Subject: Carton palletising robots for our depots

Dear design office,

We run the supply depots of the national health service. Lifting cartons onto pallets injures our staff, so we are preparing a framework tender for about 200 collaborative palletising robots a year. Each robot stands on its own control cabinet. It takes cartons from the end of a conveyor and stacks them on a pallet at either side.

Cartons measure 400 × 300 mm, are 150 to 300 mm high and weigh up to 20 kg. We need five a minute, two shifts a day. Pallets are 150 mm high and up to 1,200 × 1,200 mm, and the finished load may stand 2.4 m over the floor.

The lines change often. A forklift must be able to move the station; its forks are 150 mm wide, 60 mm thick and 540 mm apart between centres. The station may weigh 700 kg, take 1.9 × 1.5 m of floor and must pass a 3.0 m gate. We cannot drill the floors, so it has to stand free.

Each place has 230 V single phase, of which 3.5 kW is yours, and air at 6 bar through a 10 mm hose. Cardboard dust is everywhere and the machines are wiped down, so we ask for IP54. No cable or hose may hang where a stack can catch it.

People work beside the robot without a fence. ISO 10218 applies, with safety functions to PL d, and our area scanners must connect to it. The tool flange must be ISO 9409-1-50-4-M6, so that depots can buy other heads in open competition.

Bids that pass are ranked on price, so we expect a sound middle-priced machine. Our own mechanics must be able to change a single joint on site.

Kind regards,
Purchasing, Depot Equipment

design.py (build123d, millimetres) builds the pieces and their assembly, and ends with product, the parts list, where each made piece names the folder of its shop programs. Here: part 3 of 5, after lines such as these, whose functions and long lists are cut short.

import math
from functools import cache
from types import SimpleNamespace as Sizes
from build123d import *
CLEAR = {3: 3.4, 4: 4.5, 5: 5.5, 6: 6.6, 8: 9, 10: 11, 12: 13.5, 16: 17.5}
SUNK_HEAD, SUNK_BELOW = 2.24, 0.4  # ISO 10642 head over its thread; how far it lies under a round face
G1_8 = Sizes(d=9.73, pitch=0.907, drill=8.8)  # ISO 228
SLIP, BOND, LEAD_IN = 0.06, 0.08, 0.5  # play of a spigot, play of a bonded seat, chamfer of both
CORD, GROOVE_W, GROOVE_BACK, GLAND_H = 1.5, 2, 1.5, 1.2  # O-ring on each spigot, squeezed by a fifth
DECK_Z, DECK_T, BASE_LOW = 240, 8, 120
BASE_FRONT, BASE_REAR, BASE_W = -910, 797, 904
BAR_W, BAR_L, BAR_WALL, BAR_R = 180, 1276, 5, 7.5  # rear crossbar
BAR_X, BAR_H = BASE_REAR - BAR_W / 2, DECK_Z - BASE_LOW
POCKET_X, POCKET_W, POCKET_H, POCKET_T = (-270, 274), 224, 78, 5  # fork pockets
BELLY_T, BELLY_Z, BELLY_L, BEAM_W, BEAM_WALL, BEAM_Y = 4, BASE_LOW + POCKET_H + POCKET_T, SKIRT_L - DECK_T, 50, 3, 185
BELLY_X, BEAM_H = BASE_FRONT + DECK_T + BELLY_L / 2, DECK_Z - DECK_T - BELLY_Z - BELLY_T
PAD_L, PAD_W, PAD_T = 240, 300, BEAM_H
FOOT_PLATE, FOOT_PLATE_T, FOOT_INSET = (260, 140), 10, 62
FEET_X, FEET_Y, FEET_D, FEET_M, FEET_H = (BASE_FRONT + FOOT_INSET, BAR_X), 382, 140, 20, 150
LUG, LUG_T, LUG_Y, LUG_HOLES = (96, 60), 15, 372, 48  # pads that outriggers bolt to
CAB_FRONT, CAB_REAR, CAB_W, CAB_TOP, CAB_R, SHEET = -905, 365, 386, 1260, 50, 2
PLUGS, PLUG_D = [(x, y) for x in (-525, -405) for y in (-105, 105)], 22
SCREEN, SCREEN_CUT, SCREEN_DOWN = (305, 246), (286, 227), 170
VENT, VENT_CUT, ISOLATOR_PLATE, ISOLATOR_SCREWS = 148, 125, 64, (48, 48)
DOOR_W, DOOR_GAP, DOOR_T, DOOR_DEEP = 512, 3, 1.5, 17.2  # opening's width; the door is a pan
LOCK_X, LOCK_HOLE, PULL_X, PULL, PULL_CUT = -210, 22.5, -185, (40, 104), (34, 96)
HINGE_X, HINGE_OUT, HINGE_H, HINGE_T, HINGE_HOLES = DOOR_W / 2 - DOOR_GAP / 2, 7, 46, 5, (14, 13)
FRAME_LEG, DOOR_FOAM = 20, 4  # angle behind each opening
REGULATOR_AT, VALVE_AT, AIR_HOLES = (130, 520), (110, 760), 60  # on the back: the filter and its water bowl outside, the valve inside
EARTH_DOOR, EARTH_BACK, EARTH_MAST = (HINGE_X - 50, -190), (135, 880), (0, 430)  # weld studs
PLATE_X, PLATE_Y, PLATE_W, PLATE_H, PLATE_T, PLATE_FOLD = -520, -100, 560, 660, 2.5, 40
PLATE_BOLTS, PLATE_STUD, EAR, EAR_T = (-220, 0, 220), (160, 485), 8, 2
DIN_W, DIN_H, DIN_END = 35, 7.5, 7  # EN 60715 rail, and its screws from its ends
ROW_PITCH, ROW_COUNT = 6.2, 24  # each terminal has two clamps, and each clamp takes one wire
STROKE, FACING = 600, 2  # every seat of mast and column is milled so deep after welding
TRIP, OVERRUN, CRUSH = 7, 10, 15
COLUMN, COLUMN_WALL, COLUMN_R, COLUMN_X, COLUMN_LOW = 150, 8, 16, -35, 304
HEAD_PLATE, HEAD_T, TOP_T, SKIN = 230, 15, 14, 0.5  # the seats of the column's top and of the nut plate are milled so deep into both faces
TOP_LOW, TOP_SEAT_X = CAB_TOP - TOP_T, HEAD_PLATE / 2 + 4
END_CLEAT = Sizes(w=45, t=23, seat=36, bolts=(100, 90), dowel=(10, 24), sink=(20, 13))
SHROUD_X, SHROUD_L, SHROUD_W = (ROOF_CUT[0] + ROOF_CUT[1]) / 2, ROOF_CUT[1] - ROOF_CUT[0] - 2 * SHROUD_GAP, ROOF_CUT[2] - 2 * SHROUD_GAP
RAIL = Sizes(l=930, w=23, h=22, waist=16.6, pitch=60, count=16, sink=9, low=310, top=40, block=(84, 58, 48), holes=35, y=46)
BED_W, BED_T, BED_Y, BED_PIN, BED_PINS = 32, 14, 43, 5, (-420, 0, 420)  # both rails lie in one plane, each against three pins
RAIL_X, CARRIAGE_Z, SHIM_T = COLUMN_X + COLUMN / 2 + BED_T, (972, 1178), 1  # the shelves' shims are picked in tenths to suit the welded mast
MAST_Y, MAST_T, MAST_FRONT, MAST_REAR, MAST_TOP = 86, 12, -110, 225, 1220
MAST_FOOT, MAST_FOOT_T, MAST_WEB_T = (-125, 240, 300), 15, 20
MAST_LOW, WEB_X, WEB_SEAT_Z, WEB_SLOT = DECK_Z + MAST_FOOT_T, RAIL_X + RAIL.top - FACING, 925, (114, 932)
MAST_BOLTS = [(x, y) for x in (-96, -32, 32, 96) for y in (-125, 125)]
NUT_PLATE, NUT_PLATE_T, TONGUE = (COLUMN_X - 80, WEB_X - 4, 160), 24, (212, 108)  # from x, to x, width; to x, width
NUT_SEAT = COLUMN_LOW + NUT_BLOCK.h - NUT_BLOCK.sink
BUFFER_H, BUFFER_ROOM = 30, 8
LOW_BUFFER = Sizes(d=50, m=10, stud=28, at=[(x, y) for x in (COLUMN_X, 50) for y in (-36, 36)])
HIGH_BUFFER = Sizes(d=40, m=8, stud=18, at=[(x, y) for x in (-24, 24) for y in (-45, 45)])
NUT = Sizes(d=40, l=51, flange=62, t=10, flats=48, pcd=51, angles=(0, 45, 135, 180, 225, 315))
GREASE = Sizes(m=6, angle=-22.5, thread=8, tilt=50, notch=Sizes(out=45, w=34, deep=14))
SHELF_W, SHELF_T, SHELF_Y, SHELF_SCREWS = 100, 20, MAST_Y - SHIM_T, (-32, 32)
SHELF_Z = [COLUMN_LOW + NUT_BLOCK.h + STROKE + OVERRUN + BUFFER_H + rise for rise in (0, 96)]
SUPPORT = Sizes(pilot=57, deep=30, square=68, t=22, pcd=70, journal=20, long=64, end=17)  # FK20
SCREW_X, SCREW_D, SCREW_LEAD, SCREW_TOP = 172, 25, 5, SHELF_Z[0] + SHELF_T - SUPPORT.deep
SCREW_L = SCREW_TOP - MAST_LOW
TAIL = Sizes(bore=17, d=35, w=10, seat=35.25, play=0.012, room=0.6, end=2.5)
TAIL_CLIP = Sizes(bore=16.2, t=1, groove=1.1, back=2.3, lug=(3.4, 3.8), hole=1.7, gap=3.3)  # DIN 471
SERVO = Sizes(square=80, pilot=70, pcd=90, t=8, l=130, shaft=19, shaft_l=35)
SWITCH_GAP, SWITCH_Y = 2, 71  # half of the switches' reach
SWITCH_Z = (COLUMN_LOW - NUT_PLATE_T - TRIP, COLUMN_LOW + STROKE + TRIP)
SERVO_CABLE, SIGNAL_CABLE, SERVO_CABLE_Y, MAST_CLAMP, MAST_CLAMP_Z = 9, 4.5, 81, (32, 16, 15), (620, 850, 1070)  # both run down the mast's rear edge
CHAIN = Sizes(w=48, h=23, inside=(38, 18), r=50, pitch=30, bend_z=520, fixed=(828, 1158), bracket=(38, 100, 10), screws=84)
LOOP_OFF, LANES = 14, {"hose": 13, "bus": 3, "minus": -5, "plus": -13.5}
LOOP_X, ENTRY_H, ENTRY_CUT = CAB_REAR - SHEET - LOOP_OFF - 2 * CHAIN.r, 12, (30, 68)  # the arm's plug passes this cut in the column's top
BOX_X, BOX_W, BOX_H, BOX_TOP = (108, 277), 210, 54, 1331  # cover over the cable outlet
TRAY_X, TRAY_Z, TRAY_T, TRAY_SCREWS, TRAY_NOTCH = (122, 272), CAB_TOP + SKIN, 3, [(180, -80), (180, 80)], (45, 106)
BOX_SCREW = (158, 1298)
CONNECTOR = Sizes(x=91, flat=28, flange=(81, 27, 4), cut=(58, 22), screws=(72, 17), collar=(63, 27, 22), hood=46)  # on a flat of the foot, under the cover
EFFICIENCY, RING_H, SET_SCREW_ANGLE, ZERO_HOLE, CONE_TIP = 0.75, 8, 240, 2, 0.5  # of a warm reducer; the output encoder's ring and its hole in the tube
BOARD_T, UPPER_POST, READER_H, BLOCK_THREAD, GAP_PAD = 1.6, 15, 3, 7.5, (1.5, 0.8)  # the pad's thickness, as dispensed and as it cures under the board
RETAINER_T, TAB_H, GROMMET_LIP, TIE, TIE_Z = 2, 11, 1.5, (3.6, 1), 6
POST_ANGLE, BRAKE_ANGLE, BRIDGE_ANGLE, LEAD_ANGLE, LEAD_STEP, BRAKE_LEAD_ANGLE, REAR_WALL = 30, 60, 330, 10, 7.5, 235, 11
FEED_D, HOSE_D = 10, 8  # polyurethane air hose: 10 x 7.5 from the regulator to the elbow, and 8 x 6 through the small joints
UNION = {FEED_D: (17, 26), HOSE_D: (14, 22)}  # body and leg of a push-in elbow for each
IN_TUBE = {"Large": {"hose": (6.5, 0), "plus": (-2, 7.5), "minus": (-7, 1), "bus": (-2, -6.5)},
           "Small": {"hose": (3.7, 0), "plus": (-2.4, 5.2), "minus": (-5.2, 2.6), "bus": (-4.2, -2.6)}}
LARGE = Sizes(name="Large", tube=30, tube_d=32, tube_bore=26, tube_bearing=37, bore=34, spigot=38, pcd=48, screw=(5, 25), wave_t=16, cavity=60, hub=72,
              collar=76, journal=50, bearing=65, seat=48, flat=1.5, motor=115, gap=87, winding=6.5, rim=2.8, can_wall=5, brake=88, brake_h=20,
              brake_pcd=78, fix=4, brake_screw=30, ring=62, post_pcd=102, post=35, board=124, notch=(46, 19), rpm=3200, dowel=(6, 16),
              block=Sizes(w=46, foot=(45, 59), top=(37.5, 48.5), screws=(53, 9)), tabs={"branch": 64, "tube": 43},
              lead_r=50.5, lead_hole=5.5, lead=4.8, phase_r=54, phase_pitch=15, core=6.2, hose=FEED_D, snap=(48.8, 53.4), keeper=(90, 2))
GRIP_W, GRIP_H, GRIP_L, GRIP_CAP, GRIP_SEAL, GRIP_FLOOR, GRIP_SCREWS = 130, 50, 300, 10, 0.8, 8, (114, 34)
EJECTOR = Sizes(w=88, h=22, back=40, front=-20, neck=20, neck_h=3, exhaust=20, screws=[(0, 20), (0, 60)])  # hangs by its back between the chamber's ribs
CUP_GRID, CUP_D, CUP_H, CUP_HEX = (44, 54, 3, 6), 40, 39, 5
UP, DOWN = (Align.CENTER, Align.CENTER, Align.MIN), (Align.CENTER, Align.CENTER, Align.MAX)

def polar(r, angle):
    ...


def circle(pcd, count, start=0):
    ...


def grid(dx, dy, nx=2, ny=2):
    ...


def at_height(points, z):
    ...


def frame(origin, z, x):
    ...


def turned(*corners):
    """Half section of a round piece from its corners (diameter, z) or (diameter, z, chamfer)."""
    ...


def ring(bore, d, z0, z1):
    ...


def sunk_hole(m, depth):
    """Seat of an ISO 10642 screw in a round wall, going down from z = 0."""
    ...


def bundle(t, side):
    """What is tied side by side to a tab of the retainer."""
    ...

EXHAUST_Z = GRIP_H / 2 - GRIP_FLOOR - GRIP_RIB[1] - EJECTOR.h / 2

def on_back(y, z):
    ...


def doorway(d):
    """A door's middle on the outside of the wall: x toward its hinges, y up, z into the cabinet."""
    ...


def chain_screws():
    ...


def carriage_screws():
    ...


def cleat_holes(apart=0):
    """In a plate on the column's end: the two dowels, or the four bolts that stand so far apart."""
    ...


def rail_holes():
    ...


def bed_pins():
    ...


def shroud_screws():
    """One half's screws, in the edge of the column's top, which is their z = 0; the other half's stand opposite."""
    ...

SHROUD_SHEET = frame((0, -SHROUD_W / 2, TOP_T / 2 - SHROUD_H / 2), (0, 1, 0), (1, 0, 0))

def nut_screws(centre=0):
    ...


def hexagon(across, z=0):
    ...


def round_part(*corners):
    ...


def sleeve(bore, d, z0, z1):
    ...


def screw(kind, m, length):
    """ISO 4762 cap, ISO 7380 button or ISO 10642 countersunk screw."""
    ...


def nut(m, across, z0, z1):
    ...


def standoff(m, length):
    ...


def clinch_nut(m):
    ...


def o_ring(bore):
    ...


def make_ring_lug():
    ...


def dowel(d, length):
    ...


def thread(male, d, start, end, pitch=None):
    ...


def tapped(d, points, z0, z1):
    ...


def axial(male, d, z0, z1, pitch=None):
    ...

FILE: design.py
def brake_body(t):
    disc, low = t.brake_pcd - 2 * t.fix, t.brake_h - 8
    with BuildPart() as body:
        revolve(turned((t.seat + 8, 0), (t.brake, 0, LEAD_IN), (t.brake, t.brake_h, LEAD_IN), (t.seat + 8, t.brake_h), (t.seat + 8, low + 4.4),
                       (disc + 1, low + 4.4), (disc + 1, low - 0.4), (t.seat + 8, low - 0.4)), Axis.Z)
        with Locations(*circle(t.brake_pcd, 3, BRAKE_ANGLE)):
            Hole(CLEAR[t.fix] / 2)
    return body.part


def brake_disc(t):  # the hub slides onto the flat, under the encoder's ring; the lining floats on its spline, and is drawn as one with it
    disc, low, hub = t.brake_pcd - 2 * t.fix, t.brake_h - 8, t.seat + 6
    with BuildPart() as rotor:
        revolve(turned((0, 1), (hub, 1), (hub, low), (disc, low), (disc, low + 4), (hub, low + 4), (hub, t.brake_h + 1), (0, t.brake_h + 1)), Axis.Z)
        with BuildSketch():
            Circle(t.seat / 2)
            with Locations((t.seat / 2 - t.flat + 0.04, 0)):
                Rectangle(t.seat, t.seat, align=(Align.MIN, Align.CENTER), mode=Mode.SUBTRACT)
        extrude(amount=t.brake_h + 1, mode=Mode.SUBTRACT)
    return rotor.part


def encoder_reader(r):
    with BuildPart() as head:
        with Locations((0, -r)):
            Box(10, 5, READER_H, align=UP)
    return head.part


def set_screw_place(t):
    return frame((*polar(t.tube / 2 + 8, SET_SCREW_ANGLE), RING_H / 2), (*polar(1, SET_SCREW_ANGLE), 0), (0, 0, 1))


def set_screw(length, tip):
    """M3, ISO 4026 with a flat tip or ISO 4027 with a cone."""
    with BuildPart() as grub:
        revolve(turned((0, -length), (tip, -length), (3, (3 - tip) / 2 - length), (3, 0, 0.3), (0, 0)), Axis.Z)
        extrude(hexagon(1.5), -2, mode=Mode.SUBTRACT)
    return grub.part


def output_ring(t):
    """Comes off the cable tube with its set screw, so that the board can be lifted out."""
    with BuildPart() as scale:
        revolve(ring(t.tube, t.tube + 16, 0, RING_H), Axis.Z)
        with Locations(set_screw_place(t)):
            Cylinder(1.5, 9, align=DOWN, mode=Mode.SUBTRACT)
    return scale.part


def flat_screw_place(t):
    return frame((t.ring / 2, 0, (t.brake_h + t.post - READER_H + 0.5) / 2), (1, 0, 0), (0, 0, 1))


def motor_ring(t):
    """Its set screw bears on the shaft's flat, and it keeps the brake's hub against its shoulder."""
    with BuildPart() as scale:
        revolve(ring(t.seat, t.ring, t.brake_h + 1, t.post - READER_H - 0.5), Axis.Z)
        with Locations(flat_screw_place(t)):
            Cylinder(1.5, t.ring / 2, align=DOWN, mode=Mode.SUBTRACT)
    return scale.part


def gap_pad(t):  # a paste that cures to whatever gap the board leaves, and so needs no pressure
    with BuildPart() as pad:
        with Locations((t.block.top[0], 0)):
            Box(t.block.top[1] - t.block.top[0], t.block.w, GAP_PAD[1], align=(Align.MIN, Align.CENTER, Align.MIN))
    return pad.part


def grommet(t):
    hole, top = t.tube_bore + 4, RETAINER_T + GROMMET_LIP
    return round_part((t.tube_bore, -GROMMET_LIP, 1), (hole + 1.5, -GROMMET_LIP, 0.5), (hole + 1.5, 0), (hole, 0), (hole, RETAINER_T), (hole + 4, RETAINER_T), (hole + 4, top, 0.5), (t.tube_bore, top, 1))


def cable_tie(row):
    """Drawn tight round a tab and its row of cores."""
    wide, deep = sum(row.values()), max(row.values())
    with BuildPart() as tie:
        with BuildSketch():
            for grow, mode in ((TIE[1], Mode.ADD), (0, Mode.SUBTRACT)):
                with BuildSketch(mode=mode) as loop:
                    with Locations((-RETAINER_T - grow, 0)):
                        Rectangle(RETAINER_T + deep + 2 * grow, wide + 2 * grow, align=(Align.MIN, Align.CENTER))
                    fillet(loop.vertices().group_by(Axis.X)[-1], deep / 2 + grow)
            with Locations((-RETAINER_T, 0)):
                Rectangle(4.5, 5, align=(Align.MAX, Align.CENTER))
        extrude(amount=TIE[0])
    return tie.part


def lip_seal(track, seat, w):
    """Drawn free: 0.3 over its seat, and its lip 0.6 under its track."""
    return round_part((track + 3, 0), (seat + 0.3, 0), (seat + 0.3, w, 0.4), (seat - 3, w), (seat - 3, 1.5), (track + 4, 1.5), (track + 2, w - 1), (track - 0.6, w - 1.5), (track - 0.6, w - 2.5))


# ---------------------------------------------------------------- lift
def rail_section(play=0):
    w, n, h = RAIL.w / 2 + play, RAIL.waist / 2 + play, RAIL.h
    half = [(w, -play), (w, 0.45 * h), (n, 0.58 * h), (n, 0.68 * h), (w, 0.8 * h), (w, 0.95 * h + play), (w - 0.05 * h, h + play)]
    with BuildSketch(Plane.YZ) as section:
        Polygon(*half, *[(-y, z) for y, z in half[::-1]], align=None)
    return section.sketch


def make_rail():
    with BuildPart() as rail:
        extrude(rail_section(), RAIL.l)
        with Locations(*[(x, 0, RAIL.h) for x in rail_holes()]):
            CounterBoreHole(3.5, 5.5, RAIL.sink)
    return rail.part


def make_carriage():
    long, steel, wide = RAIL.block
    with BuildPart() as block:
        with Locations((0, 0, RAIL.top)):
            Box(steel, wide, RAIL.top - 5.5, align=DOWN)
        with Locations((0, 0, 5.5)):
            Box(long, wide - 2, RAIL.top - 7.5, align=UP)
        extrude(rail_section(0.15), long, both=True, mode=Mode.SUBTRACT)
        with Locations(*at_height(grid(RAIL.holes, RAIL.holes), RAIL.top)):
            Hole(3, 10)
    return block.part

def make_ball_screw():
    s, clip, journal, neck = SUPPORT, -SCREW_L - TAIL.room - TAIL.w, TAIL.bore - TAIL.play, TAIL_CLIP.bore
    tip, under = clip - TAIL.end, clip - TAIL_CLIP.groove
    return round_part((0, tip), (journal, tip, LEAD_IN), (journal, under), (neck, under), (neck, clip), (journal, clip), (journal, -SCREW_L), (SCREW_D, -SCREW_L, 1), (SCREW_D, 0),
                      (s.journal, 0), (s.journal, s.long), (s.end, s.long), (s.end, s.long + 25, LEAD_IN), (0, s.long + 25))


def make_tail_circlip():
    c, inner = TAIL_CLIP, TAIL_CLIP.bore / 2
    across, outer = (c.gap + c.lug[0]) / 2, inner + c.lug[1]
    with BuildPart() as clip:
        with BuildSketch():
            with Locations((0, 0.2 * c.back)):  # the ring thins toward its lugs
                Circle(inner + 0.8 * c.back)
            Rectangle(c.gap + 2 * c.lug[0], 2 * outer, align=(Align.CENTER, Align.MAX))
            Circle(outer, mode=Mode.INTERSECT)
            Circle(inner, mode=Mode.SUBTRACT)
            Rectangle(c.gap, 2 * outer, align=(Align.CENTER, Align.MAX), mode=Mode.SUBTRACT)
            with Locations((0, -math.sqrt((outer - c.hole) ** 2 - across ** 2))), GridLocations(2 * across, 0, 2, 1):
                Circle(c.hole / 2, mode=Mode.SUBTRACT)
        extrude(amount=c.t)
    return clip.part


GREASE_PORT = Rot(0, 0, GREASE.angle) * frame((NUT.flange / 2, 0, NUT.t / 2), (1, 0, 0), (0, *polar(1, 180 - GREASE.tilt)))


def make_grease_nipple():  # its head points along x; its passage and ball are left out
    with BuildPart() as nipple:
        extrude(hexagon(9), 12.5)
        Cylinder(GREASE.m / 2, 5.5, align=DOWN)
        with Locations(frame((0, 0, 8.5), (1, 0, 0), (0, 0, 1))):
            add(round_part((0, 0), (6.5, 0), (6.5, 7), (4.6, 9), (6.5, 11.5), (4.2, 14), (0, 14)))
    return nipple.part


def make_ball_nut():
    with BuildPart() as body:
        with BuildSketch():
            Circle(NUT.flange / 2)
            Rectangle(NUT.flange, NUT.flats, mode=Mode.INTERSECT)
            with Locations(*nut_screws()):
                Circle(CLEAR[6] / 2, mode=Mode.SUBTRACT)
        extrude(amount=NUT.t)
        Cylinder(NUT.d / 2, NUT.l - NUT.t, align=DOWN)
        Hole(SCREW_D / 2)
        with Locations(GREASE_PORT):
            Hole(GREASE.m / 2, GREASE.thread)
    return body.part


def make_support_housing():
    s = SUPPORT
    with BuildPart() as case:
        with BuildSketch():
            RectangleRounded(s.square, s.square, 8)
        extrude(amount=s.t)
        Cylinder(s.pilot / 2 - 0.02, s.deep, align=DOWN)
        Hole(15.2)
        with Locations(*at_height(circle(s.pcd, 4, 45), s.t)):
            CounterBoreHole(CLEAR[6] / 2, 5.5, 10)
    return case.part


def make_support_sleeve():
    s = SUPPORT
    return round_part((s.journal, -s.deep), (30, -s.deep), (30, s.t + 0.3), (34, s.t + 0.3), (34, s.long - s.deep, 1), (s.journal, s.long - s.deep))


def make_coupling():  # both hubs, their clamp screws and the spider are drawn as one
    return round_part((SUPPORT.end, 0), (40, 0, 1), (40, 21), (37, 21), (37, 29), (40, 29), (40, 50, 1), (SERVO.shaft, 50), (SERVO.shaft, 25), (SUPPORT.end, 25))


def make_servo_case():
    s = SERVO
    with BuildPart() as case:
        with BuildSketch():
            RectangleRounded(s.square, s.square, 6)
            with Locations(*circle(s.pcd, 4, 45)):
                Circle(3, mode=Mode.SUBTRACT)
        extrude(amount=s.t)
        with BuildSketch():
            RegularPolygon(s.square / 2 - 0.5, 8, major_radius=False, rotation=22.5)
        extrude(amount=s.l)
        Cylinder(s.pilot / 2 - 0.02, 3, align=DOWN)
        with Locations((0, 0, 60)):
            Hole(s.shaft / 2 + 0.2)
        with Locations((s.square / 2 - 1, 0, s.l - 40)):  # plug for power, brake and encoder
            Box(14, 24, 30, align=(Align.MIN, Align.CENTER, Align.CENTER))
    return case.part


def rubber_buffer(b):
    return round_part((0, -b.stud), (b.m, -b.stud, 0.8), (b.m, 0), (b.d, 0), (b.d, BUFFER_H, 2), (0, BUFFER_H))


def make_mast_clamp():
    """Its screw is the origin, and x points to the mast's middle; its two halves are drawn as one."""
    screw_y = MAST_Y + MAST_T / 2
    with BuildPart() as clamp:
        with Locations((-MAST_T / 2, 0)):
            Box(*MAST_CLAMP, align=(Align.MIN, Align.CENTER, Align.MIN))
        Hole(CLEAR[5] / 2)
        for y, d in ((SERVO_CABLE_Y, SERVO_CABLE), (SWITCH_Y, SIGNAL_CABLE)):
            with Locations(frame((screw_y - y, 0, MAST_CLAMP[2] / 2), (0, 1, 0), (1, 0, 0))):
                Hole(d / 2)
    return clamp.part


def trunk_lines(place=Location()):
    """Section of the two cores, the bus cable and the hose, side by side along y."""
    with BuildSketch(Plane(place)) as lines:
        for kind, d in bundle(LARGE, "branch").items():
            with Locations((0, LANES[kind])):
                Circle(d / 2)
    return lines.sketch


def chain_run(length, inner=False):
    """Straight links from z = 0 up: two cheeks, and two bars across at each pitch."""
    (wide, high), play = CHAIN.inside, 0.4
    outside, inside = ((high - play, wide + 5 - play), (high - 3, wide)) if inner else ((CHAIN.h, CHAIN.w), (high, wide + 5))
    with BuildPart() as links:
        with BuildSketch():
            Rectangle(*outside)
            Rectangle(*inside, mode=Mode.SUBTRACT)
        extrude(amount=length)
        with Locations(*[(0, 0, (k + 0.5) * CHAIN.pitch) for k in range(int(length // CHAIN.pitch))]):
            Box(CHAIN.h, wide, CHAIN.pitch / 2, mode=Mode.SUBTRACT)
    return links.part


def make_chain_moving_end():
    """Hangs from its bracket, whose top is z = 0."""
    length = TOP_LOW - CHAIN.bend_z - OVERRUN
    with BuildPart() as end:
        with Locations((0, 0, -length)):
            add(chain_run(length))
        Box(*CHAIN.bracket, align=DOWN)
        extrude(trunk_lines(), -CHAIN.bracket[2], mode=Mode.SUBTRACT)
        with GridLocations(0, CHAIN.screws, 1, 2):
            Hole(2.5)
    return end.part


def make_chain_fixed_end():
    """Hangs from its bracket on the cabinet's back, which grips each line."""
    length = CHAIN.fixed[1] - CHAIN.fixed[0]
    with BuildPart() as end:
        with Locations((0, 0, -length)):
            add(chain_run(length))
        with Locations((LOOP_OFF, 0)):
            Box(LOOP_OFF + CHAIN.h / 2, CHAIN.bracket[1], ENTRY_H, align=(Align.MAX, Align.CENTER, Align.MIN))
        extrude(trunk_lines(), ENTRY_H, mode=Mode.SUBTRACT)
        with Locations(frame((LOOP_OFF, 0, ENTRY_H / 2), (1, 0, 0), (0, 0, 1))), GridLocations(0, CHAIN.screws, 1, 2):
            Hole(2.5, 10)
    return end.part


def make_chain_bend():
    """The links that roll from one run into the other are drawn as a bend whose legs slide in both."""
    (wide, high), leg = CHAIN.inside, CHAIN.fixed[1] - CHAIN.bend_z - (STROKE + OVERRUN) / 2 - 1
    with BuildPart() as bend:
        with BuildSketch() as section:
            with Locations((CHAIN.r, 0)):
                Rectangle(CHAIN.h, CHAIN.w)
                Rectangle(high - 3, wide, mode=Mode.SUBTRACT)
        revolve(section.sketch, Axis.Y, 180)
        with GridLocations(2 * CHAIN.r, 0, 2, 1):
            add(chain_run(leg, inner=True))
    return bend.part


def make_cable_entry():  # its frame and slit grommets are drawn as one
    with BuildPart() as entry:
        with BuildSketch():
            RectangleRounded(*CHAIN.bracket[:2], 5)
            add(trunk_lines(), mode=Mode.SUBTRACT)
            with GridLocations(0, CHAIN.screws, 1, 2):
                Circle(CLEAR[5] / 2, mode=Mode.SUBTRACT)
        extrude(amount=ENTRY_H)
    return entry.part


def connector_insert(play):
    """One corner is cut off, so that the plug goes in one way only."""
    with BuildSketch(Plane.XY.offset(CONNECTOR.collar[2])) as outline:
        Rectangle(CONNECTOR.cut[0] - play, CONNECTOR.cut[1] - play)
        chamfer(outline.vertices().group_by(Axis.X)[0].sort_by(Axis.Y)[0], 5)
    return outline.sketch


def make_arm_socket():  # its contacts are left out
    c = CONNECTOR
    with BuildPart() as base:
        for (wide, high), deep, r in ((c.flange[:2], c.flange[2], 3), (c.collar[:2], c.collar[2], 3), ([size - 1 for size in c.cut], -14, 5)):
            with BuildSketch():
                RectangleRounded(wide, high, r)
            extrude(amount=deep)
        extrude(connector_insert(0), -16, mode=Mode.SUBTRACT)
        with Locations(*grid(*c.screws)):
            Hole(CLEAR[3] / 2)
        with Locations((0, 0, c.collar[2] - 8)):  # the plug's latches catch behind these ridges
            with GridLocations(c.collar[0], 0, 2, 1):
                Box(1.6, 8, 3, align=UP)
    return base.part


def make_arm_plug():
    c = CONNECTOR
    side, mouth = c.collar[0] / 2, c.collar[2]
    with BuildPart() as hood:
        with BuildSketch(Plane.XY.offset(mouth)):
            RectangleRounded(*c.collar[:2], 3)
        extrude(amount=c.hood)
        chamfer(hood.edges().group_by(Axis.Z)[-1], 2)
        extrude(connector_insert(0.3), -15)
        with BuildSketch(Plane.XZ):  # two spring latches, each with a lead-in
            Polygon((side, mouth + 22), (side, mouth + 18), (side + 1, mouth + 18), (side + 1, mouth - 8), (side + 0.2, mouth - 8), (side + 1.2, mouth - 12),
                    (side + 2.5, mouth - 12), (side + 2.5, mouth + 22), align=None)
            mirror(about=Plane.YZ)
        extrude(amount=4, both=True)
        extrude(trunk_lines(Pos(0, 0, mouth + c.hood) * Rot(0, 0, -90)), -10, mode=Mode.SUBTRACT)
    return hood.part


def make_thumb_screw():
    return round_part((0, -10), (6, -10, 0.6), (6, 0), (13, 0, 0.5), (13, 16, 1), (0, 16))


# ---------------------------------------------------------------- feet and cups
def make_levelling_foot():
    with BuildPart() as foot:
        revolve(turned((0, 0), (FEET_D, 0), (FEET_D, 4, 1), (40, 14), (FEET_M, 16), (FEET_M, FEET_H, 1.5), (0, FEET_H)), Axis.Z)
        extrude(hexagon(30, 14), 14)
        extrude(hexagon(30, 50), 16)
    return foot.part


def make_cup_fitting():
    with BuildPart() as fitting:
        extrude(hexagon(14), -CUP_HEX)
        revolve(turned((0, -CUP_HEX - 7), (8, -CUP_HEX - 7), (8, -1), (G1_8.d, -1), (G1_8.d, 7.5, 0.5), (0, 7.5)), Axis.Z)
        Hole(2)
    return fitting.part


def make_cup():
    top = -CUP_HEX
    skin = [(13, top), (13, top - 5), (CUP_D - 4, top - 9), (CUP_D - 1, top - 14), (CUP_D - 1, top - 21), (CUP_D - 4, top - 25), (23, top - 30), (CUP_D, top - CUP_H)]
    return round_part(*skin, (CUP_D - 4, top - CUP_H), (18, top - 30), (CUP_D - 7, top - 23), (CUP_D - 5, top - 14), (CUP_D - 8, top - 11), (8, top - 8), (8, top))


def make_ejector():
    """Its neck enters the chamber's ceiling and its silencer the far cap, each in an O-ring of its own; nozzles, valve and filter are left out."""
    e, ceiling = EJECTOR, GRIP_H / 2 - GRIP_FLOOR
    with BuildPart() as block:
        with BuildSketch(Plane.XZ.offset(-e.front)):
            with Locations((0, EXHAUST_Z)):
                RectangleRounded(e.w, e.h - 1, 8)
                Rectangle(e.back, ceiling - EXHAUST_Z, align=(Align.CENTER, Align.MIN))
        extrude(amount=e.front + 2 - GRIP_L / 2)
        with Locations((0, 0, ceiling)):
            Cylinder(e.neck / 2 - SLIP, e.neck_h, align=UP)
            with Locations(*e.screws):
                Hole(2, 10)
        with Locations((-IN_TUBE["Small"]["hose"][0], 0, ceiling + e.neck_h)):  # push-in port
            Hole(HOSE_D / 2, 16)
        with Locations(frame((0, GRIP_L / 2 - 2, EXHAUST_Z), (0, 1, 0), (1, 0, 0))):
            Cylinder(e.exhaust / 2 - SLIP, GRIP_CAP + 4, align=UP)
    return block.part


def hose_elbow(to_tube, to_branch):
    with BuildPart() as elbow:
        Sphere(UNION[to_branch][0] / 2 - 0.1)
        for way, hose in (((0, 0, -1), to_tube), ((0, 1, 0), to_branch)):
            d, leg = UNION[hose]
            with Locations(frame((0, 0, 0), way, (1, 0, 0)) * Pos(0, 0, leg)):
                Cylinder(hose / 2 + 1, 4, align=DOWN)  # release collar
                with Locations((0, 0, -4)):
                    Cylinder(d / 2 - 0.5 * way[1] - 0.5, leg - 4, align=DOWN)
                Hole(hose / 2, leg - d / 2)
    return elbow.part


# ---------------------------------------------------------------- on the cabinet: z = 0 is the sheet's outer face
def panel_device(m, behind, *face):
    """Something that a nut holds in a round hole."""
    return round_part((0, -behind), (m - 3, -behind), (m - 3, -14), (m, -14, 0.5), (m, 0), *face)


def make_stop_button():
    return panel_device(22, 58, (30, 0), (30, 12, 1), (22, 12), (22, 18), (40, 18, 1), (40, 26), (33, 31), (18, 34), (0, 34))


def make_push_button():
    return panel_device(22, 45, (29, 0), (29, 3, 1), (24, 3), (24, 2), (23, 2), (23, 4, 0.8), (0, 4))


def make_key_switch():  # with its key drawn out
    with BuildPart() as switch:
        add(panel_device(22, 45, (29, 0), (29, 3, 1), (22, 3), (22, 12, 1), (0, 12)))
        with Locations((0, 0, 12)):
            Box(2, 8, 10, align=DOWN, mode=Mode.SUBTRACT)
    return switch.part


def make_isolator_plate():
    with BuildPart() as plate:
        with BuildSketch():
            RectangleRounded(ISOLATOR_PLATE, ISOLATOR_PLATE, 4)
        extrude(amount=7)
        Cylinder(11, 14, align=DOWN)
        with Locations((0, 0, 7)):
            Hole(4.1, 15)
            with Locations(*grid(*ISOLATOR_SCREWS)):
                CounterBoreHole(CLEAR[4] / 2, 4.2, 3)
    return plate.part


def make_isolator_knob():
    with BuildPart() as knob:
        revolve(turned((0, -7.9), (8, -7.9), (8, 7.1), (52, 7.1), (50, 24, 2), (0, 24)), Axis.Z)
        with Locations((4, 0, 24)):
            Box(54, 14, 20, align=UP)
        fillet(knob.edges().filter_by(Axis.Y).group_by(Axis.Z)[-1], 6)
    return knob.part


def make_isolator_block():
    with BuildPart() as block:
        with Locations((0, 0, -SHEET)):
            Box(ISOLATOR_PLATE - 4, ISOLATOR_PLATE - 4, 62, align=DOWN)
            Hole(11.2, 13)
            with Locations(*grid(*ISOLATOR_SCREWS)):
                Hole(2, 12)
    return block.part


def make_screen():
    with BuildPart() as panel:
        with BuildSketch():
            RectangleRounded(*SCREEN, 5)
        extrude(amount=6)
        chamfer(panel.edges().group_by(Axis.Z)[-1], 1.5)
        with Locations((0, 0, 6)):
            Box(SCREEN[0] - 60, SCREEN[1] - 56, 2, align=DOWN, mode=Mode.SUBTRACT)
        Box(SCREEN_CUT[0] - 1, SCREEN_CUT[1] - 1, 40, align=DOWN)
    return panel.part


def make_screen_glass():
    with BuildPart() as glass:
        with Locations((0, 0, 4)):
            Box(SCREEN[0] - 63, SCREEN[1] - 59, 1.2, align=UP)
    return glass.part


def make_screen_clamp():  # its jacking screws, which draw the bezel onto the console, are left out
    with BuildPart() as clamp:
        with BuildSketch(Plane.XY.offset(-SHEET)):
            Rectangle(*SCREEN)
            Rectangle(SCREEN_CUT[0] - 1, SCREEN_CUT[1] - 1, mode=Mode.SUBTRACT)
        extrude(amount=-8)
    return clamp.part


def barbs(width, length, sheet):
    """Two catches behind a sheet, each with a long lead-in."""
    with BuildPart() as catches:
        with BuildSketch(Plane.XZ):
            Polygon((width / 2 - 0.5, -sheet), (width / 2 + 0.6, -sheet), (width / 2 - 0.5, -sheet - 5), align=None)
            mirror(about=Plane.YZ)
        extrude(amount=length / 2, both=True)
    return catches.part


def make_grille():
    with BuildPart() as grille:
        with BuildSketch():
            RectangleRounded(VENT, VENT, 4)
        extrude(amount=9)
        Box(VENT_CUT - 0.6, VENT_CUT - 0.6, 16, align=DOWN)
        add(barbs(VENT_CUT, 30, SHEET))
        Box(VENT_CUT - 5, VENT_CUT - 5, 40, mode=Mode.SUBTRACT)
        with Locations((0, 0, 2)):
            Box(VENT - 8, VENT - 12, 7, align=UP, mode=Mode.SUBTRACT)
        with BuildSketch(Plane.YZ):  # louvres shed water outward
            with Locations(*[(y, 0) for y, _ in grid(12, 0, 11)]):
                Polygon((3, 2), (5.5, 2), (-0.5, 9), (-3, 9), align=None)
        extrude(amount=VENT / 2 - 3, both=True)
    return grille.part


def make_fan():  # the front one blows in and the side one out; the impeller is drawn fast
    with BuildPart() as fan:
        with BuildSketch(Plane.XY.offset(-16)):
            RectangleRounded(VENT_CUT - 3, VENT_CUT - 3, 4)
            Circle(58, mode=Mode.SUBTRACT)
            Circle(21)
        extrude(amount=-25)
        with Locations((0, 0, -39)), PolarLocations(39, 4, 45):
            Box(42, 4, 2, align=DOWN)
        with Locations((0, 0, -27)), PolarLocations(37, 7):
            Box(36, 22, 1.5, rotation=(35, 0, 0))
    return fan.part


def make_blanking_plug():
    return round_part((0, 3), (PLUG_D, 3), (PLUG_D + 6, 0), (PLUG_D - 0.2, 0), (PLUG_D - 0.2, -SHEET), (PLUG_D + 0.8, -SHEET), (PLUG_D - 1.5, -9), (PLUG_D - 3.5, -9), (PLUG_D - 3.5, 0), (0, 0))


def socket(m, bore):
    return round_part((0, -30), (m - 3, -30), (m - 3, -14), (m, -14, 0.5), (m, 0), (m + 7, 0), (m + 7, 4), (m + 1, 4), (m + 1, 16, 1), (bore, 16), (bore, 2), (0, 2))


def make_air_inlet():
    return round_part((FEED_D, -24), (17, -24), (17, -14), (20, -14, 0.5), (20, 0), (26, 0), (26, 5), (18, 5), (18, 16), (FEED_D, 16), (FEED_D, 0), (8, 0), (8, -8), (FEED_D, -8))


def air_unit(width, height, depth, bowl):  # its push-in ports are left out
    with BuildPart() as unit:
        with Locations((0, 0, -SHEET)):
            Box(width, height, depth, align=DOWN)
            with Locations(*grid(0, AIR_HOLES)):
                Hole(2.5, 10)
        with Locations(frame((0, -height / 2, -SHEET - depth / 2), (0, -1, 0), (1, 0, 0))):
            Cylinder(width / 2 - 3, bowl, align=UP)
    return unit.part


# ---------------------------------------------------------------- on the doors, in a doorway's frame
def hinge_leaf(side):
    """The leaf on the wall (1) has the outer knuckles and the pin; the one on the door (-1) turns between them."""
    reach, knuckle = HINGE_HOLES[0] + 7, HINGE_H / 3
    axis = Plane.XZ.shift_origin((0, 0, -HINGE_OUT))
    with BuildPart() as leaf:
        with BuildSketch():
            with Locations((side * (reach + 6) / 2, 0)):
                RectangleRounded(reach - 6, HINGE_H, 2)
        extrude(amount=-HINGE_T)
        with Locations(*[frame((side * HINGE_HOLES[0], k * HINGE_HOLES[1], -HINGE_T), (0, 0, -1), (1, 0, 0)) for k in (-1, 1)]):
            add(sunk_hole(4, HINGE_T), mode=Mode.SUBTRACT)
        for y in (-knuckle, knuckle) if side > 0 else (0,):
            with BuildSketch(axis.offset(y)):
                Circle(5.5)
                Polygon((0, 0), (0, 5.5), (side * 8, HINGE_OUT), (side * 8, HINGE_OUT - HINGE_T), align=None)
            extrude(amount=knuckle / 2 - 0.1, both=True)
        with Locations(axis):
            Cylinder(2.5 if side > 0 else 2.55, HINGE_H - 1, mode=Mode.ADD if side > 0 else Mode.SUBTRACT)
    return leaf.part


def make_lock_body():
    back = SHEET + FRAME_LEG
    return round_part((12.2, -5), (22, -5), (28, -2), (28, 0), (22, 0), (22, back - 0.2, 0.5), (12.2, back - 0.2))


def make_lock_tongue():
    back = SHEET + FRAME_LEG
    with BuildPart() as tongue:
        with BuildSketch(Plane.XY.offset(back)):
            with Locations((-16, 0)):
                SlotCenterToCenter(32, 19)
        extrude(amount=4)
        chamfer(tongue.edges().group_by(Axis.Z)[0], 4.5, 2.5, reference=tongue.faces().sort_by(Axis.Z)[0])  # ramps draw the door onto its gasket
        Cylinder(6, back + 3, align=UP)
        Box(7, 7, 4, align=DOWN)  # the key fits this square
    return tongue.part


def make_pull():
    with BuildPart() as pull:
        with BuildSketch():
            RectangleRounded(*PULL, 2)
        extrude(amount=-2)
        Box(PULL_CUT[0] - 0.4, PULL_CUT[1] - 0.4, 15, align=UP)
        with Locations(Rot(180, 0, 0)):
            add(barbs(PULL_CUT[0], 20, DOOR_T))
        with Locations((0, 0, 13.5)):
            Box(PULL_CUT[0] - 4, PULL_CUT[1] - 4, 16, align=DOWN, mode=Mode.SUBTRACT)
    return pull.part


# ---------------------------------------------------------------- on the backplate, toward -z
def electric_unit(u):  # a plain case with one strip for all its terminals
    w, h, deep = u.size
    with BuildPart() as case:
        Box(w, h, deep, align=DOWN)
        chamfer(case.edges().group_by(Axis.Z)[0], 2)
        with Locations((0, h / 2, -deep / 2)):  # terminal strip
            Box(w / 2, 8, 12, align=(Align.CENTER, Align.MIN, Align.CENTER))
        with BuildSketch():  # ears, screwed from the door's side
            Rectangle(u.holes[0] + 2 * EAR, u.holes[1] + 2 * EAR)
            with Locations(*grid(*u.holes)):
                Circle(CLEAR[4] / 2, mode=Mode.SUBTRACT)
        extrude(amount=-EAR_T)
    return case.part


def mounting_rail(length):
    half = [(12.5, -1), (12.5, -DIN_H), (DIN_W / 2, -DIN_H), (DIN_W / 2, 1 - DIN_H), (13.5, 1 - DIN_H), (13.5, 0)]
    with BuildPart() as rail:
        with BuildSketch(Plane.YZ):
            Polygon(*half, *[(-y, z) for y, z in half[::-1]], align=None)
        extrude(amount=length / 2, both=True)
        with GridLocations(length - 2 * DIN_END, 0, 2, 1):
            Hole(CLEAR[4] / 2)
    return rail.part


def rail_module(u):
    w, h, deep = u.size
    with BuildPart() as case:
        with Locations((0, 0, -4)):
            Box(w, h, deep - 18, align=DOWN)
            Box(w, 45, deep, align=DOWN)
            Box(w, DIN_W - 1.4, DIN_H - 4, align=DOWN, mode=Mode.SUBTRACT)
        with Locations((0, 0, 1 - DIN_H)):  # its clips catch behind the rail's lips
            Box(w, DIN_W + 0.2, 1, align=DOWN, mode=Mode.SUBTRACT)
    return case.part


# ================================================================ where every copy stands, what it moves with, and the order of assembly
PIECES, SHAPES, PLACES, BODIES, JOINS, JOINTS, COUPLES, DRIVES, STOPS = {}, {}, {}, {"frame": []}, [], [], [], [], []
WHITE, BLACK, STEEL, ALU = "#f1f1f0 paint", "#1d1d1e paint", "mild steel S235", "aluminium 6061-T6"
X, Y, Z = Vector(1, 0, 0), Vector(0, 1, 0), Vector(0, 0, 1)


def made(name, material, finish):
    if name not in PIECES:
        folder = name.lower().replace(" ", "_")
        PIECES[name], SHAPES[name] = {"folder": folder, "material": material, "finish": finish}, globals()["make_" + folder]()
    return name


def bought(name, sold_as, shape, material, finish, grams, **more):
    if name not in PIECES:
        PIECES[name], SHAPES[name] = {"bought": sold_as, "material": material, "finish": finish, "grams": grams, **more}, shape()
    return name


def standard(name, sold_as, shape, **more):
    if name not in PIECES:
        PIECES[name], SHAPES[name] = {"bought": sold_as, **more}, shape()
    return name


# Every screw and nut of lift, arm and head is set with a medium thread locker, which also seals those that pass through a wall.
def cap_screw(m, length):
    return standard(f"Cap screw M{m}x{length}", f"ISO4762 M{m}x{length}", lambda: screw("ISO4762", m, length))


def bright_cap_screw(m, length):
    return standard(f"Bright cap screw M{m}x{length}", f"ISO4762 M{m}x{length}", lambda: screw("ISO4762", m, length), finish="zinc steel")


def button_screw(m, length):
    return standard(f"Button screw M{m}x{length}", f"ISO7380 M{m}x{length}", lambda: screw("ISO7380", m, length))


def sunk_screw(m, length):
    return standard(f"Sunk screw M{m}x{length}", f"ISO10642 M{m}x{length}", lambda: screw("ISO10642", m, length), finish="blackened steel")


def bright_sunk_screw(m, length):
    return standard(f"Bright sunk screw M{m}x{length}", f"ISO10642 M{m}x{length}", lambda: screw("ISO10642", m, length), finish="zinc steel")


def dowel_pin(d, length):
    return standard(f"Dowel {d}x{length}", f"ISO2338 {d}x{length}", lambda: dowel(d, length))


def shaft_seal(track, seat, w, rubber):
    return bought(f"Lip seal {track}", f"rotary lip seal {track} x {seat} x {w}, {rubber}, machined to order", lambda: lip_seal(track, seat, w), f"rubber {rubber}", "black rubber", round(track / 7))


def post(m, length):
    return bought(f"Standoff M{m}x{length}", f"hexagon standoff M{m} x {length}, male and female", lambda: standoff(m, length), "brass", "brass", round(length * m * m / 45, 1),
                  threads=axial(True, m, 0, -2 * m) + axial(False, m, length, length - 2 * m - 3))


def put(piece, body, *places):
    """Adds copies of a piece to a body, and gives their names."""
    known = PLACES.setdefault(piece, [])
    names = [f"{piece}-{len(known) + k + 1}" for k in range(len(places))]
    known += places
    BODIES.setdefault(body, []).extend(names)
    return names


def copies(piece):
    return [place * SHAPES[piece] for place in PLACES[piece]]


def join(how, host, *others):
    JOINS.extend([other, host[0], how] for names in others for other in names)


def way(place, local=Z):
    return Plane(place).from_local_coords(local) - place.position


def spot(place, *local):
    return [round(v, 2) for v in (place * Pos(*local)).position]


def step(names, comes_from=None, travel=60):
    return {"put": names} if comes_from is None else {"put": names, "from": [round(v, 5) for v in comes_from], "travel": travel}


def led(names, *moves):
    """A way in round corners, given from the place outward."""
    return {"put": names, "path": [[round(v, 3) for v in move] for move in moves]}


def group(name, steps, comes_from, travel):
    return [{"group": name, "steps": steps}, step(["@" + name], comes_from, travel)]


def facing(place, points, z, up=1):
    return [place * frame((*p, z), (0, 0, up), (1, 0, 0)) for p in points]


def driven(piece, body, places, travel=45):
    """Screws or posts that all go in one way."""
    return step(put(piece, body, *places), way(places[0]), travel)


def round_screws(piece, body, places):
    return [driven(piece, body, [place * Pos(0, 0, -SUNK_BELOW)], 25) for place in places]


def sunk_screws(piece, body, places):
    return driven(piece, body, [place * Pos(0, 0, -SUNK_BELOW) for place in places], 25)


def clinched(host, m, body, places):
    nuts = driven(standard(f"Clinch nut M{m}", f"CLINCH M{m}", lambda: clinch_nut(m)), body, places, 15)
    join("press", host, nuts["put"])
    return nuts


def spigot_ring(s, body, shoulder):
    bore = s.bore - 2 * CORD
    cord = standard(f"O-ring {bore:g}", f"ORING {bore:g}x{CORD}", lambda: o_ring(bore))
    return step(put(cord, body, shoulder * Pos(0, 0, -GROOVE_BACK - GROOVE_W / 2)), way(shoulder, -Z), s.deep + 5)


def earthed(body, at, turns=(-90,)):
    """Toothed washer, lugs and nut on a stud that stands up from a bare patch."""
    washer = bought("Toothed washer M6", "toothed lock washer DIN 6797 for M6", lambda: sleeve(6.4, 11, 0, 0.7), "spring steel", "zinc steel", 0.3)
    lug = bought("Ring lug", "ring terminal for M6 and 2.5 mm2", make_ring_lug, "copper", "tin", 1.5)
    lugs = [driven(lug, body, [at * Pos(0, 0, 0.7 + 0.8 * k) * Rot(0, 0, turn)], 20) for k, turn in enumerate(turns)]
    return [driven(washer, body, [at], 20), *lugs, driven(standard("Earth nut M6", "ISO4032 M6", lambda: nut(6, 10, 0, 5.2)), body, [at * Pos(0, 0, 0.7 + 0.8 * len(turns))], 20)]


def earth_stud(host, body, at):
    shape = lambda: round_part((0, 0), (7.5, 0), (7.5, 1), (6, 1), (6, 11, 0.6), (0, 11))
    stud = driven(bought("Weld stud M6", "weld stud with tip ignition, ISO 13918 PT M6 x 10", shape, STEEL, "copper", 2.5, threads=axial(True, 6, 1, 11)), body, [at], 20)
    join("weld", host, stud["put"])
    return [stud] + earthed(body, at * Pos(0, 0, 1))


def door_stud(d):
    return CABINET * doorway(d) * Pos(*EARTH_DOOR, DOOR_T)


CABINET = Pos(0, 0, DECK_Z)
BACK_STUD = frame((CAB_REAR - SHEET, *EARTH_BACK), -X, -Y)
MAST_STUD = frame((EARTH_MAST[0], MAST_Y + MAST_T, EARTH_MAST[1]), Y, -X)


def switch_places():
    return [frame((NUT_PLATE[1] + SWITCH_GAP + 14, SWITCH_Y, z), X, Y) for z in SWITCH_Z]


def lay_base():
    plate = lambda name: made(name, STEEL, BLACK)
    flipped = lambda x, y, z: frame((x, y, z), -Z, X)
    deck = put(plate("Deck"), "frame", Pos(0, 0, DECK_Z - DECK_T))
    pad = put(plate("Mast pad"), "frame", Pos(0, 0, DECK_Z - DECK_T - PAD_T))
    cross = put(plate("Cross plate"), "frame", frame((BASE_FRONT, 0, BASE_LOW), X, Y))
    beams = put(plate("Deck beam"), "frame", *[Pos(BELLY_X, s * BEAM_Y, DECK_Z - DECK_T - BEAM_H / 2) for s in (-1, 1)])
    belly = put(plate("Belly plate"), "frame", Pos(BELLY_X, 0, BELLY_Z))
    skirts = put(plate("Side skirt"), "frame", *[frame((0, y, BASE_LOW), -Y, X) for y in (DECK_T - BASE_W / 2, BASE_W / 2)])
    channels = put(plate("Fork channel"), "frame", *[flipped(x, 0, BASE_LOW + POCKET_H + POCKET_T) for x in POCKET_X])
    bar = put(plate("Crossbar"), "frame", Pos(BAR_X, 0, BASE_LOW + BAR_H / 2))
    ends = put(plate("Crossbar end"), "frame", *[frame((BAR_X, s * (BAR_L / 2 - BAR_WALL), BASE_LOW + BAR_H / 2), s * Y, X) for s in (-1, 1)])
    low = BASE_LOW - FOOT_PLATE_T
    soles = put(plate("Foot plate"), "frame", *[Pos(x, s * FEET_Y, low) * Rot(0, 0, turn) for x, turn in zip(FEET_X, (0, 180)) for s in (-1, 1)])
    lug_z = low + 4 + LUG[1] / 2
    pads = put(plate("Outrigger pad"), "frame", *[frame((BASE_FRONT, s * LUG_Y, lug_z), -X, -Y) for s in (-1, 1)],
               *[frame((BAR_X, s * BAR_L / 2, lug_z + 4), s * Y, -s * X) for s in (-1, 1)])
    join("weld", deck, pad, beams, cross, skirts, bar)
    join("weld", belly, pad, beams, cross, skirts, channels, bar)
    join("weld", bar, ends, skirts, soles[2:])
    join("weld", cross, soles[:2], pads[:2])
    for k in (0, 1):
        join("weld", [skirts[k]], cross, channels, [soles[k], soles[k + 2]])
        join("weld", [ends[k]], [pads[k + 2]])
    foot = bought("Levelling foot", "levelling foot M20 x 120, disc 140, 15 kN", make_levelling_foot, "steel", "chrome", 1300, threads=axial(True, FEET_M, 66, FEET_H))
    lock = standard("Nut M20", "ISO4032 M20", lambda: nut(FEET_M, 30, 0, 18))
    feet = [Pos(x, s * FEET_Y) for x in FEET_X for s in (-1, 1)]
    bosses = put(standard("Weld nut M20", "ISO4032 M20", lambda: nut(FEET_M, 30, 0, 18)), "frame", *[at * Pos(0, 0, BASE_LOW) for at in feet])
    for sole, boss in zip(soles, bosses):
        join("weld", [sole], [boss])
    steps = [step(deck), step(pad, -Z), step(beams, -Z), step(cross, -Z, 130), step(skirts, -Z, 130), step(belly, -Z, 130), step(channels, -Z, 130), step(bar, X), step(ends[:1], -Y), step(ends[1:], Y),
             *[s for k in range(4) for s in group(f"sole {k + 1}", [step([soles[k]]), step([bosses[k]], Z)], -Z, 60)],
             step(pads[:2], -X), step(pads[2:3], -Y), step(pads[3:], Y)]
    for k, at in enumerate(feet):
        steps += group(f"foot {k + 1}", [step(put(foot, "frame", at)), step(put(lock, "frame", at * Pos(0, 0, low - 18)), Z, 80)], -Z, 80)
    return steps

def lay_lift():
    plate = lambda name: made(name, STEEL, BLACK)
    foot = put(plate("Mast foot"), "frame", Pos(0, 0, DECK_Z))
    sides = put(plate("Mast side"), "frame", *[frame((0, y, 0), -Y, X) for y in (-MAST_Y, MAST_Y + MAST_T)])
    web = put(plate("Mast web"), "frame", frame((WEB_X, 0, 0), X, Y))
    join("weld", foot, sides, web)
    join("weld", web, sides)
    buffer = lambda name, b, grams: bought(name, f"rubber buffer {b.d} x {BUFFER_H} with M{b.m} stud, 70 Shore A", lambda: rubber_buffer(b), "rubber NR", "black rubber", grams,
                                           threads=axial(True, b.m, 0, -b.stud))
    low_buffers = put(buffer("Buffer", LOW_BUFFER, 105), "frame", *facing(Pos(), LOW_BUFFER.at, DECK_Z))
    steps = group("mast", [step(foot), step(web, Z), step(sides[:1], -Y), step(sides[1:], Y), *earth_stud(sides[1:], "frame", MAST_STUD)], Z, 60)
    steps += [driven(cap_screw(16, 45), "frame", facing(Pos(), MAST_BOLTS, MAST_LOW), 60), step(low_buffers, Z, 50)]

    column = put(plate("Column"), "lift", Pos(COLUMN_X, 0, COLUMN_LOW + END_CLEAT.t))
    cleats = put(plate("Column cleat"), "lift", *[frame((COLUMN_X, 0, z - up * END_CLEAT.t), up * Z, s * X) for z, up in ((COLUMN_LOW, -1), (TOP_LOW, 1)) for s in (-1, 1)])
    dowels = put(dowel_pin(*END_CLEAT.dowel), "lift", *[Pos(*p, z - END_CLEAT.dowel[1] / 2) for z in (COLUMN_LOW, TOP_LOW) for p in cleat_holes()])
    top = put(plate("Column top"), "lift", Pos(0, 0, TOP_LOW))
    sole = put(plate("Nut plate"), "lift", Pos(0, 0, COLUMN_LOW - NUT_PLATE_T))
    bed_places = [frame((RAIL_X - BED_T, s * BED_Y, RAIL.low + RAIL.l / 2), X, -s * Z) for s in (-1, 1)]
    beds = put(plate("Rail bed"), "lift", *bed_places)
    join("weld", column, cleats, beds)
    for cleat, pin in zip(cleats, dowels):
        join("press", [cleat], [pin])
    for bed in beds:
        join("weld", [bed], cleats[1::2])
    guide = f"profile rail 25, {RAIL.l} long, with two carriages, 26.5 kN"
    rail = bought("Rail", guide, make_rail, "bearing steel", "ground steel", 2990)
    carriage = bought("Carriage", guide, make_carriage, "bearing steel", "ground steel", 510, threads=tapped(6, grid(RAIL.holes, RAIL.holes), RAIL.top, RAIL.top - 10))
    weldment = [step(column), step(cleats[:2], -Z), step(cleats[2:], Z), step(beds, X), step(dowels[:2], -Z), step(dowels[2:], Z)]
    for s, bed, at in zip((-1, 1), beds, bed_places):
        on = lambda z: frame((RAIL_X, s * RAIL.y, z), X, Z)
        pins = driven(dowel_pin(BED_PIN, 12), "lift", facing(at, bed_pins(), BED_T - 8), 15)
        join("press", [bed], pins["put"])
        blocks, bolts = put(carriage, "frame", *map(on, CARRIAGE_Z)), facing(on(RAIL.low), [(x, 0) for x in rail_holes()], RAIL.h - RAIL.sink)
        weldment += [pins, step(put(rail, "lift", on(RAIL.low)) + blocks, X), driven(cap_screw(6, 20), "lift", bolts[:10], 30),
                     {**driven(cap_screw(6, 20), "lift", bolts[10:], 30), "aside": {block: [0, 0, -400] for block in blocks}}]
    ends = cleat_holes(END_CLEAT.bolts[1])
    weldment += [step(top, Z), driven(cap_screw(12, 35), "lift", facing(Pos(), ends, CAB_TOP)),
                 step(sole, -Z), driven(cap_screw(12, 35), "lift", facing(Pos(), ends, COLUMN_LOW - NUT_PLATE_T + END_CLEAT.sink[1], -1), 60)]
    steps += group("column", weldment, -X, 420) + [driven(cap_screw(6, 25), "frame", [frame((WEB_X + MAST_WEB_T, y, z), X, Y) for y, z in carriage_screws()])]

    from_behind = lambda names, rise: led(names, rise * Z, 150 * X)  # the column's top lies over the screw
    unit = f"ball screw and nut {SCREW_D} x {SCREW_LEAD}, thread {SCREW_L} long, 16.9 kN"
    spindle = put(bought("Ball screw", unit, make_ball_screw, "bearing steel", "bright steel", 2600,
                         threads=axial(True, SCREW_D, 0, -SCREW_L, SCREW_LEAD) + axial(True, SUPPORT.journal, SUPPORT.long - 15, SUPPORT.long, 1)), "lift screw", Pos(SCREW_X, 0, SCREW_TOP))
    port = thread(False, GREASE.m, spot(GREASE_PORT, 0, 0, 0), spot(GREASE_PORT, 0, 0, -GREASE.thread))
    ball_nut = put(bought("Ball nut", unit, make_ball_nut, "bearing steel", "grey steel", 368, threads=axial(False, SCREW_D, NUT.t, NUT.t - NUT.l, SCREW_LEAD) + [port]), "lift", Pos(SCREW_X, 0, NUT_SEAT))
    nipple = bought("Grease nipple", f"grease nipple DIN 71412 C M{GREASE.m} x 1, 90 degrees", make_grease_nipple, "steel", "zinc steel", 8, threads=axial(True, GREASE.m, 0, -5.5))
    greased = driven(nipple, "lift", [Pos(SCREW_X, 0, NUT_SEAT) * GREASE_PORT], 15)
    unit, at = f"deep groove ball bearing {TAIL.bore} x {TAIL.d} x {TAIL.w}, sealed, clearance C3", Pos(SCREW_X, 0, SCREW_TOP - SCREW_L - TAIL.room - TAIL.w)
    tail = put(bought("Tail bearing outer ring", unit, lambda: sleeve(25.6, TAIL.d, 0, TAIL.w), "bearing steel", "bright steel", 25), "frame", at)
    tail += put(bought("Tail bearing inner ring", unit, lambda: sleeve(TAIL.bore, 25.4, 0, TAIL.w), "bearing steel", "bright steel", 14), "lift screw", at)
    join("glue", foot, tail[:1])
    clip = put(bought("Tail circlip", f"shaft circlip DIN 471 {TAIL.bore} x {TAIL_CLIP.t}, groove {TAIL_CLIP.bore} x {TAIL_CLIP.groove}", make_tail_circlip, "spring steel", "blackened steel", 0.8),
               "lift screw", at * Pos(0, 0, -TAIL_CLIP.t))
    join("snap", spindle, clip)
    block = put(made("Nut block", ALU, "aluminium"), "lift", Pos(SCREW_X, 0, COLUMN_LOW))
    steps += [{"group": "screw", "steps": [step(spindle + ball_nut), greased, step(block, -Z, 100), step(tail, -Z, 15), step(clip, -Z, 15)]}, from_behind(["@screw"], 65)]
    bolts = put(cap_screw(6, 45), "lift", *facing(Pos(), nut_screws(SCREW_X), NUT_SEAT + NUT.t))
    steps += [led(bolts[:4], 55 * Z, 25 * Y, 150 * X), led(bolts[4:], 55 * Z, -25 * Y, 150 * X)]

    def shelf_bolts(z):
        shims = put(made("Shelf shim", "stainless steel 304", "stainless steel"), "frame", *[frame((SCREW_X, s * SHELF_Y, z + SHELF_T / 2), s * Y, X) for s in (-1, 1)])
        return [step(shims, X, 120)] + [driven(cap_screw(8, 30), "frame", [frame((SCREW_X + x, s * (MAST_Y + MAST_T), z + SHELF_T / 2), s * Y, X) for x in SHELF_SCREWS]) for s in (-1, 1)]

    seat, deck = (Pos(SCREW_X, 0, z + SHELF_T) for z in SHELF_Z)
    high_buffers = put(buffer("Top buffer", HIGH_BUFFER, 65), "frame", *facing(seat, HIGH_BUFFER.at, -SHELF_T, -1))
    steps += [{"group": "bearing shelf", "steps": [step(put(made("Bearing shelf", ALU, "aluminium"), "frame", seat * Pos(0, 0, -SHELF_T))), step(high_buffers, -Z, 20)]},
              from_behind(["@bearing shelf"], 85), *shelf_bolts(SHELF_Z[0])]
    unit = "fixed support bearing FK20 for ball screws, angular contact pair with lock nut"
    support = put(bought("Support housing", unit, make_support_housing, "steel", "blackened steel", 850), "frame", seat)
    support += put(bought("Support sleeve", unit, make_support_sleeve, "bearing steel", "bright steel", 170, threads=axial(False, SUPPORT.journal, SUPPORT.long - SUPPORT.deep - 11, SUPPORT.long - SUPPORT.deep, 1)), "lift screw", seat)
    coupling = put(bought("Coupling", "jaw coupling 40 x 50 with clamp hubs, bores 17 and 19, 17 N m", make_coupling, "aluminium", "aluminium", 140), "lift screw", Pos(SCREW_X, 0, SCREW_TOP + SUPPORT.long + 1))
    unit = "servo motor 80 mm, 220 V 750 W, 2.4 N m, 3000 rpm, with 4 N m holding brake and absolute encoder"
    servo = put(bought("Servo case", unit, make_servo_case, "aluminium", "black paint", 2700), "frame", deck * Rot(0, 0, 90))
    servo += put(bought("Servo shaft", unit, lambda: round_part((0, -SERVO.shaft_l), (SERVO.shaft, -SERVO.shaft_l, LEAD_IN), (SERVO.shaft, 59.8), (0, 59.8)), "steel", "bright steel", 210), "lift screw", deck)
    join("clamp", coupling, spindle, servo[1:])
    coupled = group("servo", [step(servo), step(coupling, -Z)], Z, 70)  # the upper hub is clamped first, since it ends up in the shelf's bore
    motor = [step(put(made("Motor shelf", ALU, "aluminium"), "frame", deck * Pos(0, 0, -SHELF_T))), *coupled, driven(cap_screw(5, 25), "frame", facing(deck, circle(SERVO.pcd, 4, 45), SERVO.t), 185)]
    steps += [from_behind(support, 95), driven(cap_screw(6, 25), "frame", facing(seat, circle(SUPPORT.pcd, 4, 45), SUPPORT.t - 10)),
              {"group": "motor shelf", "steps": motor}, from_behind(["@motor shelf"], 25), *shelf_bolts(SHELF_Z[1])]
    switch = bought("Limit switch", "inductive safety switch M12, 24 V, 4 mm, two outputs, PL d", lambda: round_part((0, -14), (12, -14, 0.5), (12, 25), (9, 25), (9, 36), (0, 36)), "brass", "nickel", 25, threads=axial(True, 12, -14, 25, 1))
    jam = standard("Thin nut M12x1", "ISO4035 M12x1", lambda: nut(12, 18, 0, 6))
    steps += [driven(switch, "frame", switch_places()), driven(jam, "frame", [frame((WEB_X + MAST_WEB_T, SWITCH_Y, z), X, Y) for z in SWITCH_Z])]
    clamp = bought("Mast clamp", f"twin cable clamp for {SERVO_CABLE} and {SIGNAL_CABLE} mm", make_mast_clamp, "PA6", "black plastic", 7)
    clamps = [frame((MAST_REAR, MAST_Y + MAST_T / 2, z), X, -Y) for z in MAST_CLAMP_Z]
    steps += [driven(clamp, "frame", clamps), driven(cap_screw(5, 25), "frame", [at * Pos(0, 0, MAST_CLAMP[2]) for at in clamps])]

    for turn in (0, 180):
        at = Pos(SHROUD_X, 0, TOP_LOW + TOP_T / 2) * Rot(0, 0, turn)
        steps += [step(put(made("Shroud", "aluminium 5052-H32", BLACK), "lift", at * SHROUD_SHEET), way(at, -Y), 140), *round_screws(sunk_screw(4, 12), "lift", [at * p for p in shroud_screws()])]
    tray = put(plate("Cable tray"), "lift", Pos(0, 0, TRAY_Z))
    nuts = [clinched(tray, 6, "lift", [frame((BOX_SCREW[0], s * (BOX_W / 2 - SHEET - 0.2 - TRAY_T), BOX_SCREW[1]), -s * Y, X)]) for s in (-1, 1)]
    steps += [*group("tray", [step(tray), *nuts], Z, 60), driven(cap_screw(6, 12), "lift", facing(Pos(), TRAY_SCREWS, TRAY_Z + TRAY_T), 70)]

    JOINTS.extend([{"name": "lift", "type": "slide", "on": "frame", "moves": "lift", "at": [0, 0, CARRIAGE_Z[0]], "axis": [0, 0, 1], "range": [-OVERRUN, STROKE + OVERRUN]},
                   {"name": "lift screw", "type": "hinge", "on": "frame", "moves": "lift screw", "at": [SCREW_X, 0, SHELF_Z[0]], "axis": [0, 0, 1]}])
    COUPLES.append({"follows": "lift screw", "drive": "lift", "ratio": -360 / SCREW_LEAD, "between": spindle + ball_nut, "unit": True})
    # 2.4 N m on the 5 mm lead gives 2.7 kN at 90 percent, and three times that for a moment
    DRIVES.append({"joint": "lift", "by": servo, "rated": 2600, "peak": 7000, "speed": 200, "brake": True})
    STOPS.extend([{"joint": "lift", "at": -OVERRUN, "between": sole + low_buffers[:1]}, {"joint": "lift", "at": STROKE + OVERRUN, "between": block + high_buffers[:1]}])
    return steps


def lay_chain():
    """The chain comes filled, with the arm's plug on its lines, and is fed in through the lift's door and up into the shroud."""
    unit = f"energy chain, inside {CHAIN.inside[0]} x {CHAIN.inside[1]}, bend radius {CHAIN.r}, 50 links, with dividers and two end brackets with strain relief"
    part = lambda name, shape, grams, **more: bought(name, unit, shape, "PA6-GF30", "black plastic", grams, **more)
    screws, top = grid(0, CHAIN.screws), Pos(LOOP_X, 0, TRAY_Z)
    inserts = [thread(False, 5, (LOOP_OFF, y, ENTRY_H / 2), (LOOP_OFF - 10, y, ENTRY_H / 2)) for _, y in screws]
    fixed = put(part("Chain fixed end", make_chain_fixed_end, 170, threads=inserts), "frame", Pos(LOOP_X + 2 * CHAIN.r, 0, CHAIN.fixed[1]))
    moving = put(part("Chain moving end", make_chain_moving_end, 330, threads=tapped(5, screws, 0, -CHAIN.bracket[2])), "lift", Pos(LOOP_X, 0, TOP_LOW - SKIN))
    bend = put(part("Chain bend", make_chain_bend, 200), "chain bend", Pos(LOOP_X + CHAIN.r, 0, CHAIN.bend_z))
    entry = bought("Cable entry", "split cable entry frame with four slit grommets, IP54", make_cable_entry, "PA6-GF30", "black plastic", 55)
    JOINTS.append({"name": "chain bend", "type": "slide", "on": "frame", "moves": "chain bend", "at": [LOOP_X + 2 * CHAIN.r, 0, CHAIN.fixed[0]], "axis": [0, 0, 1],
                   "range": [-OVERRUN / 2, (STROKE + OVERRUN) / 2]})
    COUPLES.append({"follows": "chain bend", "drive": "lift", "ratio": 0.5, "cable": True})  # the bend hangs in the lines, and so rises half as far
    return [{"put": fixed + bend + moving, "in_place": "threaded"}, driven(button_screw(5, 10), "frame", [CABINET * on_back(*p) for p in chain_screws()]),
            driven(entry, "lift", [top]), driven(cap_screw(5, 35), "lift", facing(top, screws, ENTRY_H))]


BACKPLATE = frame((PLATE_X, PLATE_Y, DECK_Z), -Y, X)
PLATE_EARTH = BACKPLATE * frame((*PLATE_STUD, 0), -Z, X)
SOLD = {  # what the switchgear is sold as, its finish and grams
    "Drive supply": ("enclosed power supply 230 V to 48 V 3000 W with fan, current limit, overload shut-off, and a contact that opens when mains or output fail", "aluminium", 4000),
    "Line filter": ("mains filter 250 V 20 A", "tin", 600),
    "Precharge resistor": ("aluminium-clad wirewound resistor 10 ohm 50 W, for 60 V", "aluminium", 35),
    "Brake resistor": ("brake resistor 1.5 ohm 200 W with 54 V chopper and thermostat", "aluminium", 450),
    "Robot controller": ("robot motion controller 24 V 30 W with field bus master", "dark grey paint", 1900),
    "Lift drive": ("servo drive 230 V 750 W with two-channel safe torque off, safe brake output and brake resistor", "black plastic", 1100),
    "Buffer battery": ("uninterruptible supply 24 V 10 A with sealed lead cells, 3.4 Ah, charger and fuse", "dark grey paint", 3200),
    "Circuit breaker": ("circuit breaker 2 poles 230 V C20", "light grey plastic", 240),
    "Arm breaker": ("DC circuit breaker 60 V 50 A, curve C, with auxiliary contact", "light grey plastic", 280),
    "Brake breaker": ("DC circuit breaker 60 V 4 A, curve C", "light grey plastic", 120),
    "Contactor": ("DC contactor 3 poles 60 V 50 A each, coil 24 V, with mirror contact", "dark grey plastic", 550),
    "Safety controller": ("safety controller 24 V, PL d, with ten two-channel and four single inputs, six instant or delayed outputs, and two bus ports "
                          "whose speeds and torques it compares and monitors", "yellow plastic", 600),
    "Arm converter": ("rail DC converter 24 V to 48 V 4 A, short-circuit proof", "aluminium", 450),
    "Control supply": ("rail power supply 230 V to 24 V 240 W", "aluminium", 700),
    "IO module": ("field bus module 24 V, 8 inputs, 8 outputs", "light grey plastic", 150),
    "Terminal row": (f"row of {ROW_COUNT} rail terminals 4 mm2, 32 A, five of them earth terminals, with bridges, partitions and end stops", "grey plastic", 280),
    "Bus socket": ("rail interface module, 60 V, keyed 8-way socket to eight terminals", "green plastic", 60),
    "Voltage relay": ("rail relay, coil 48 V, with force-guided contacts", "light grey plastic", 70),
}
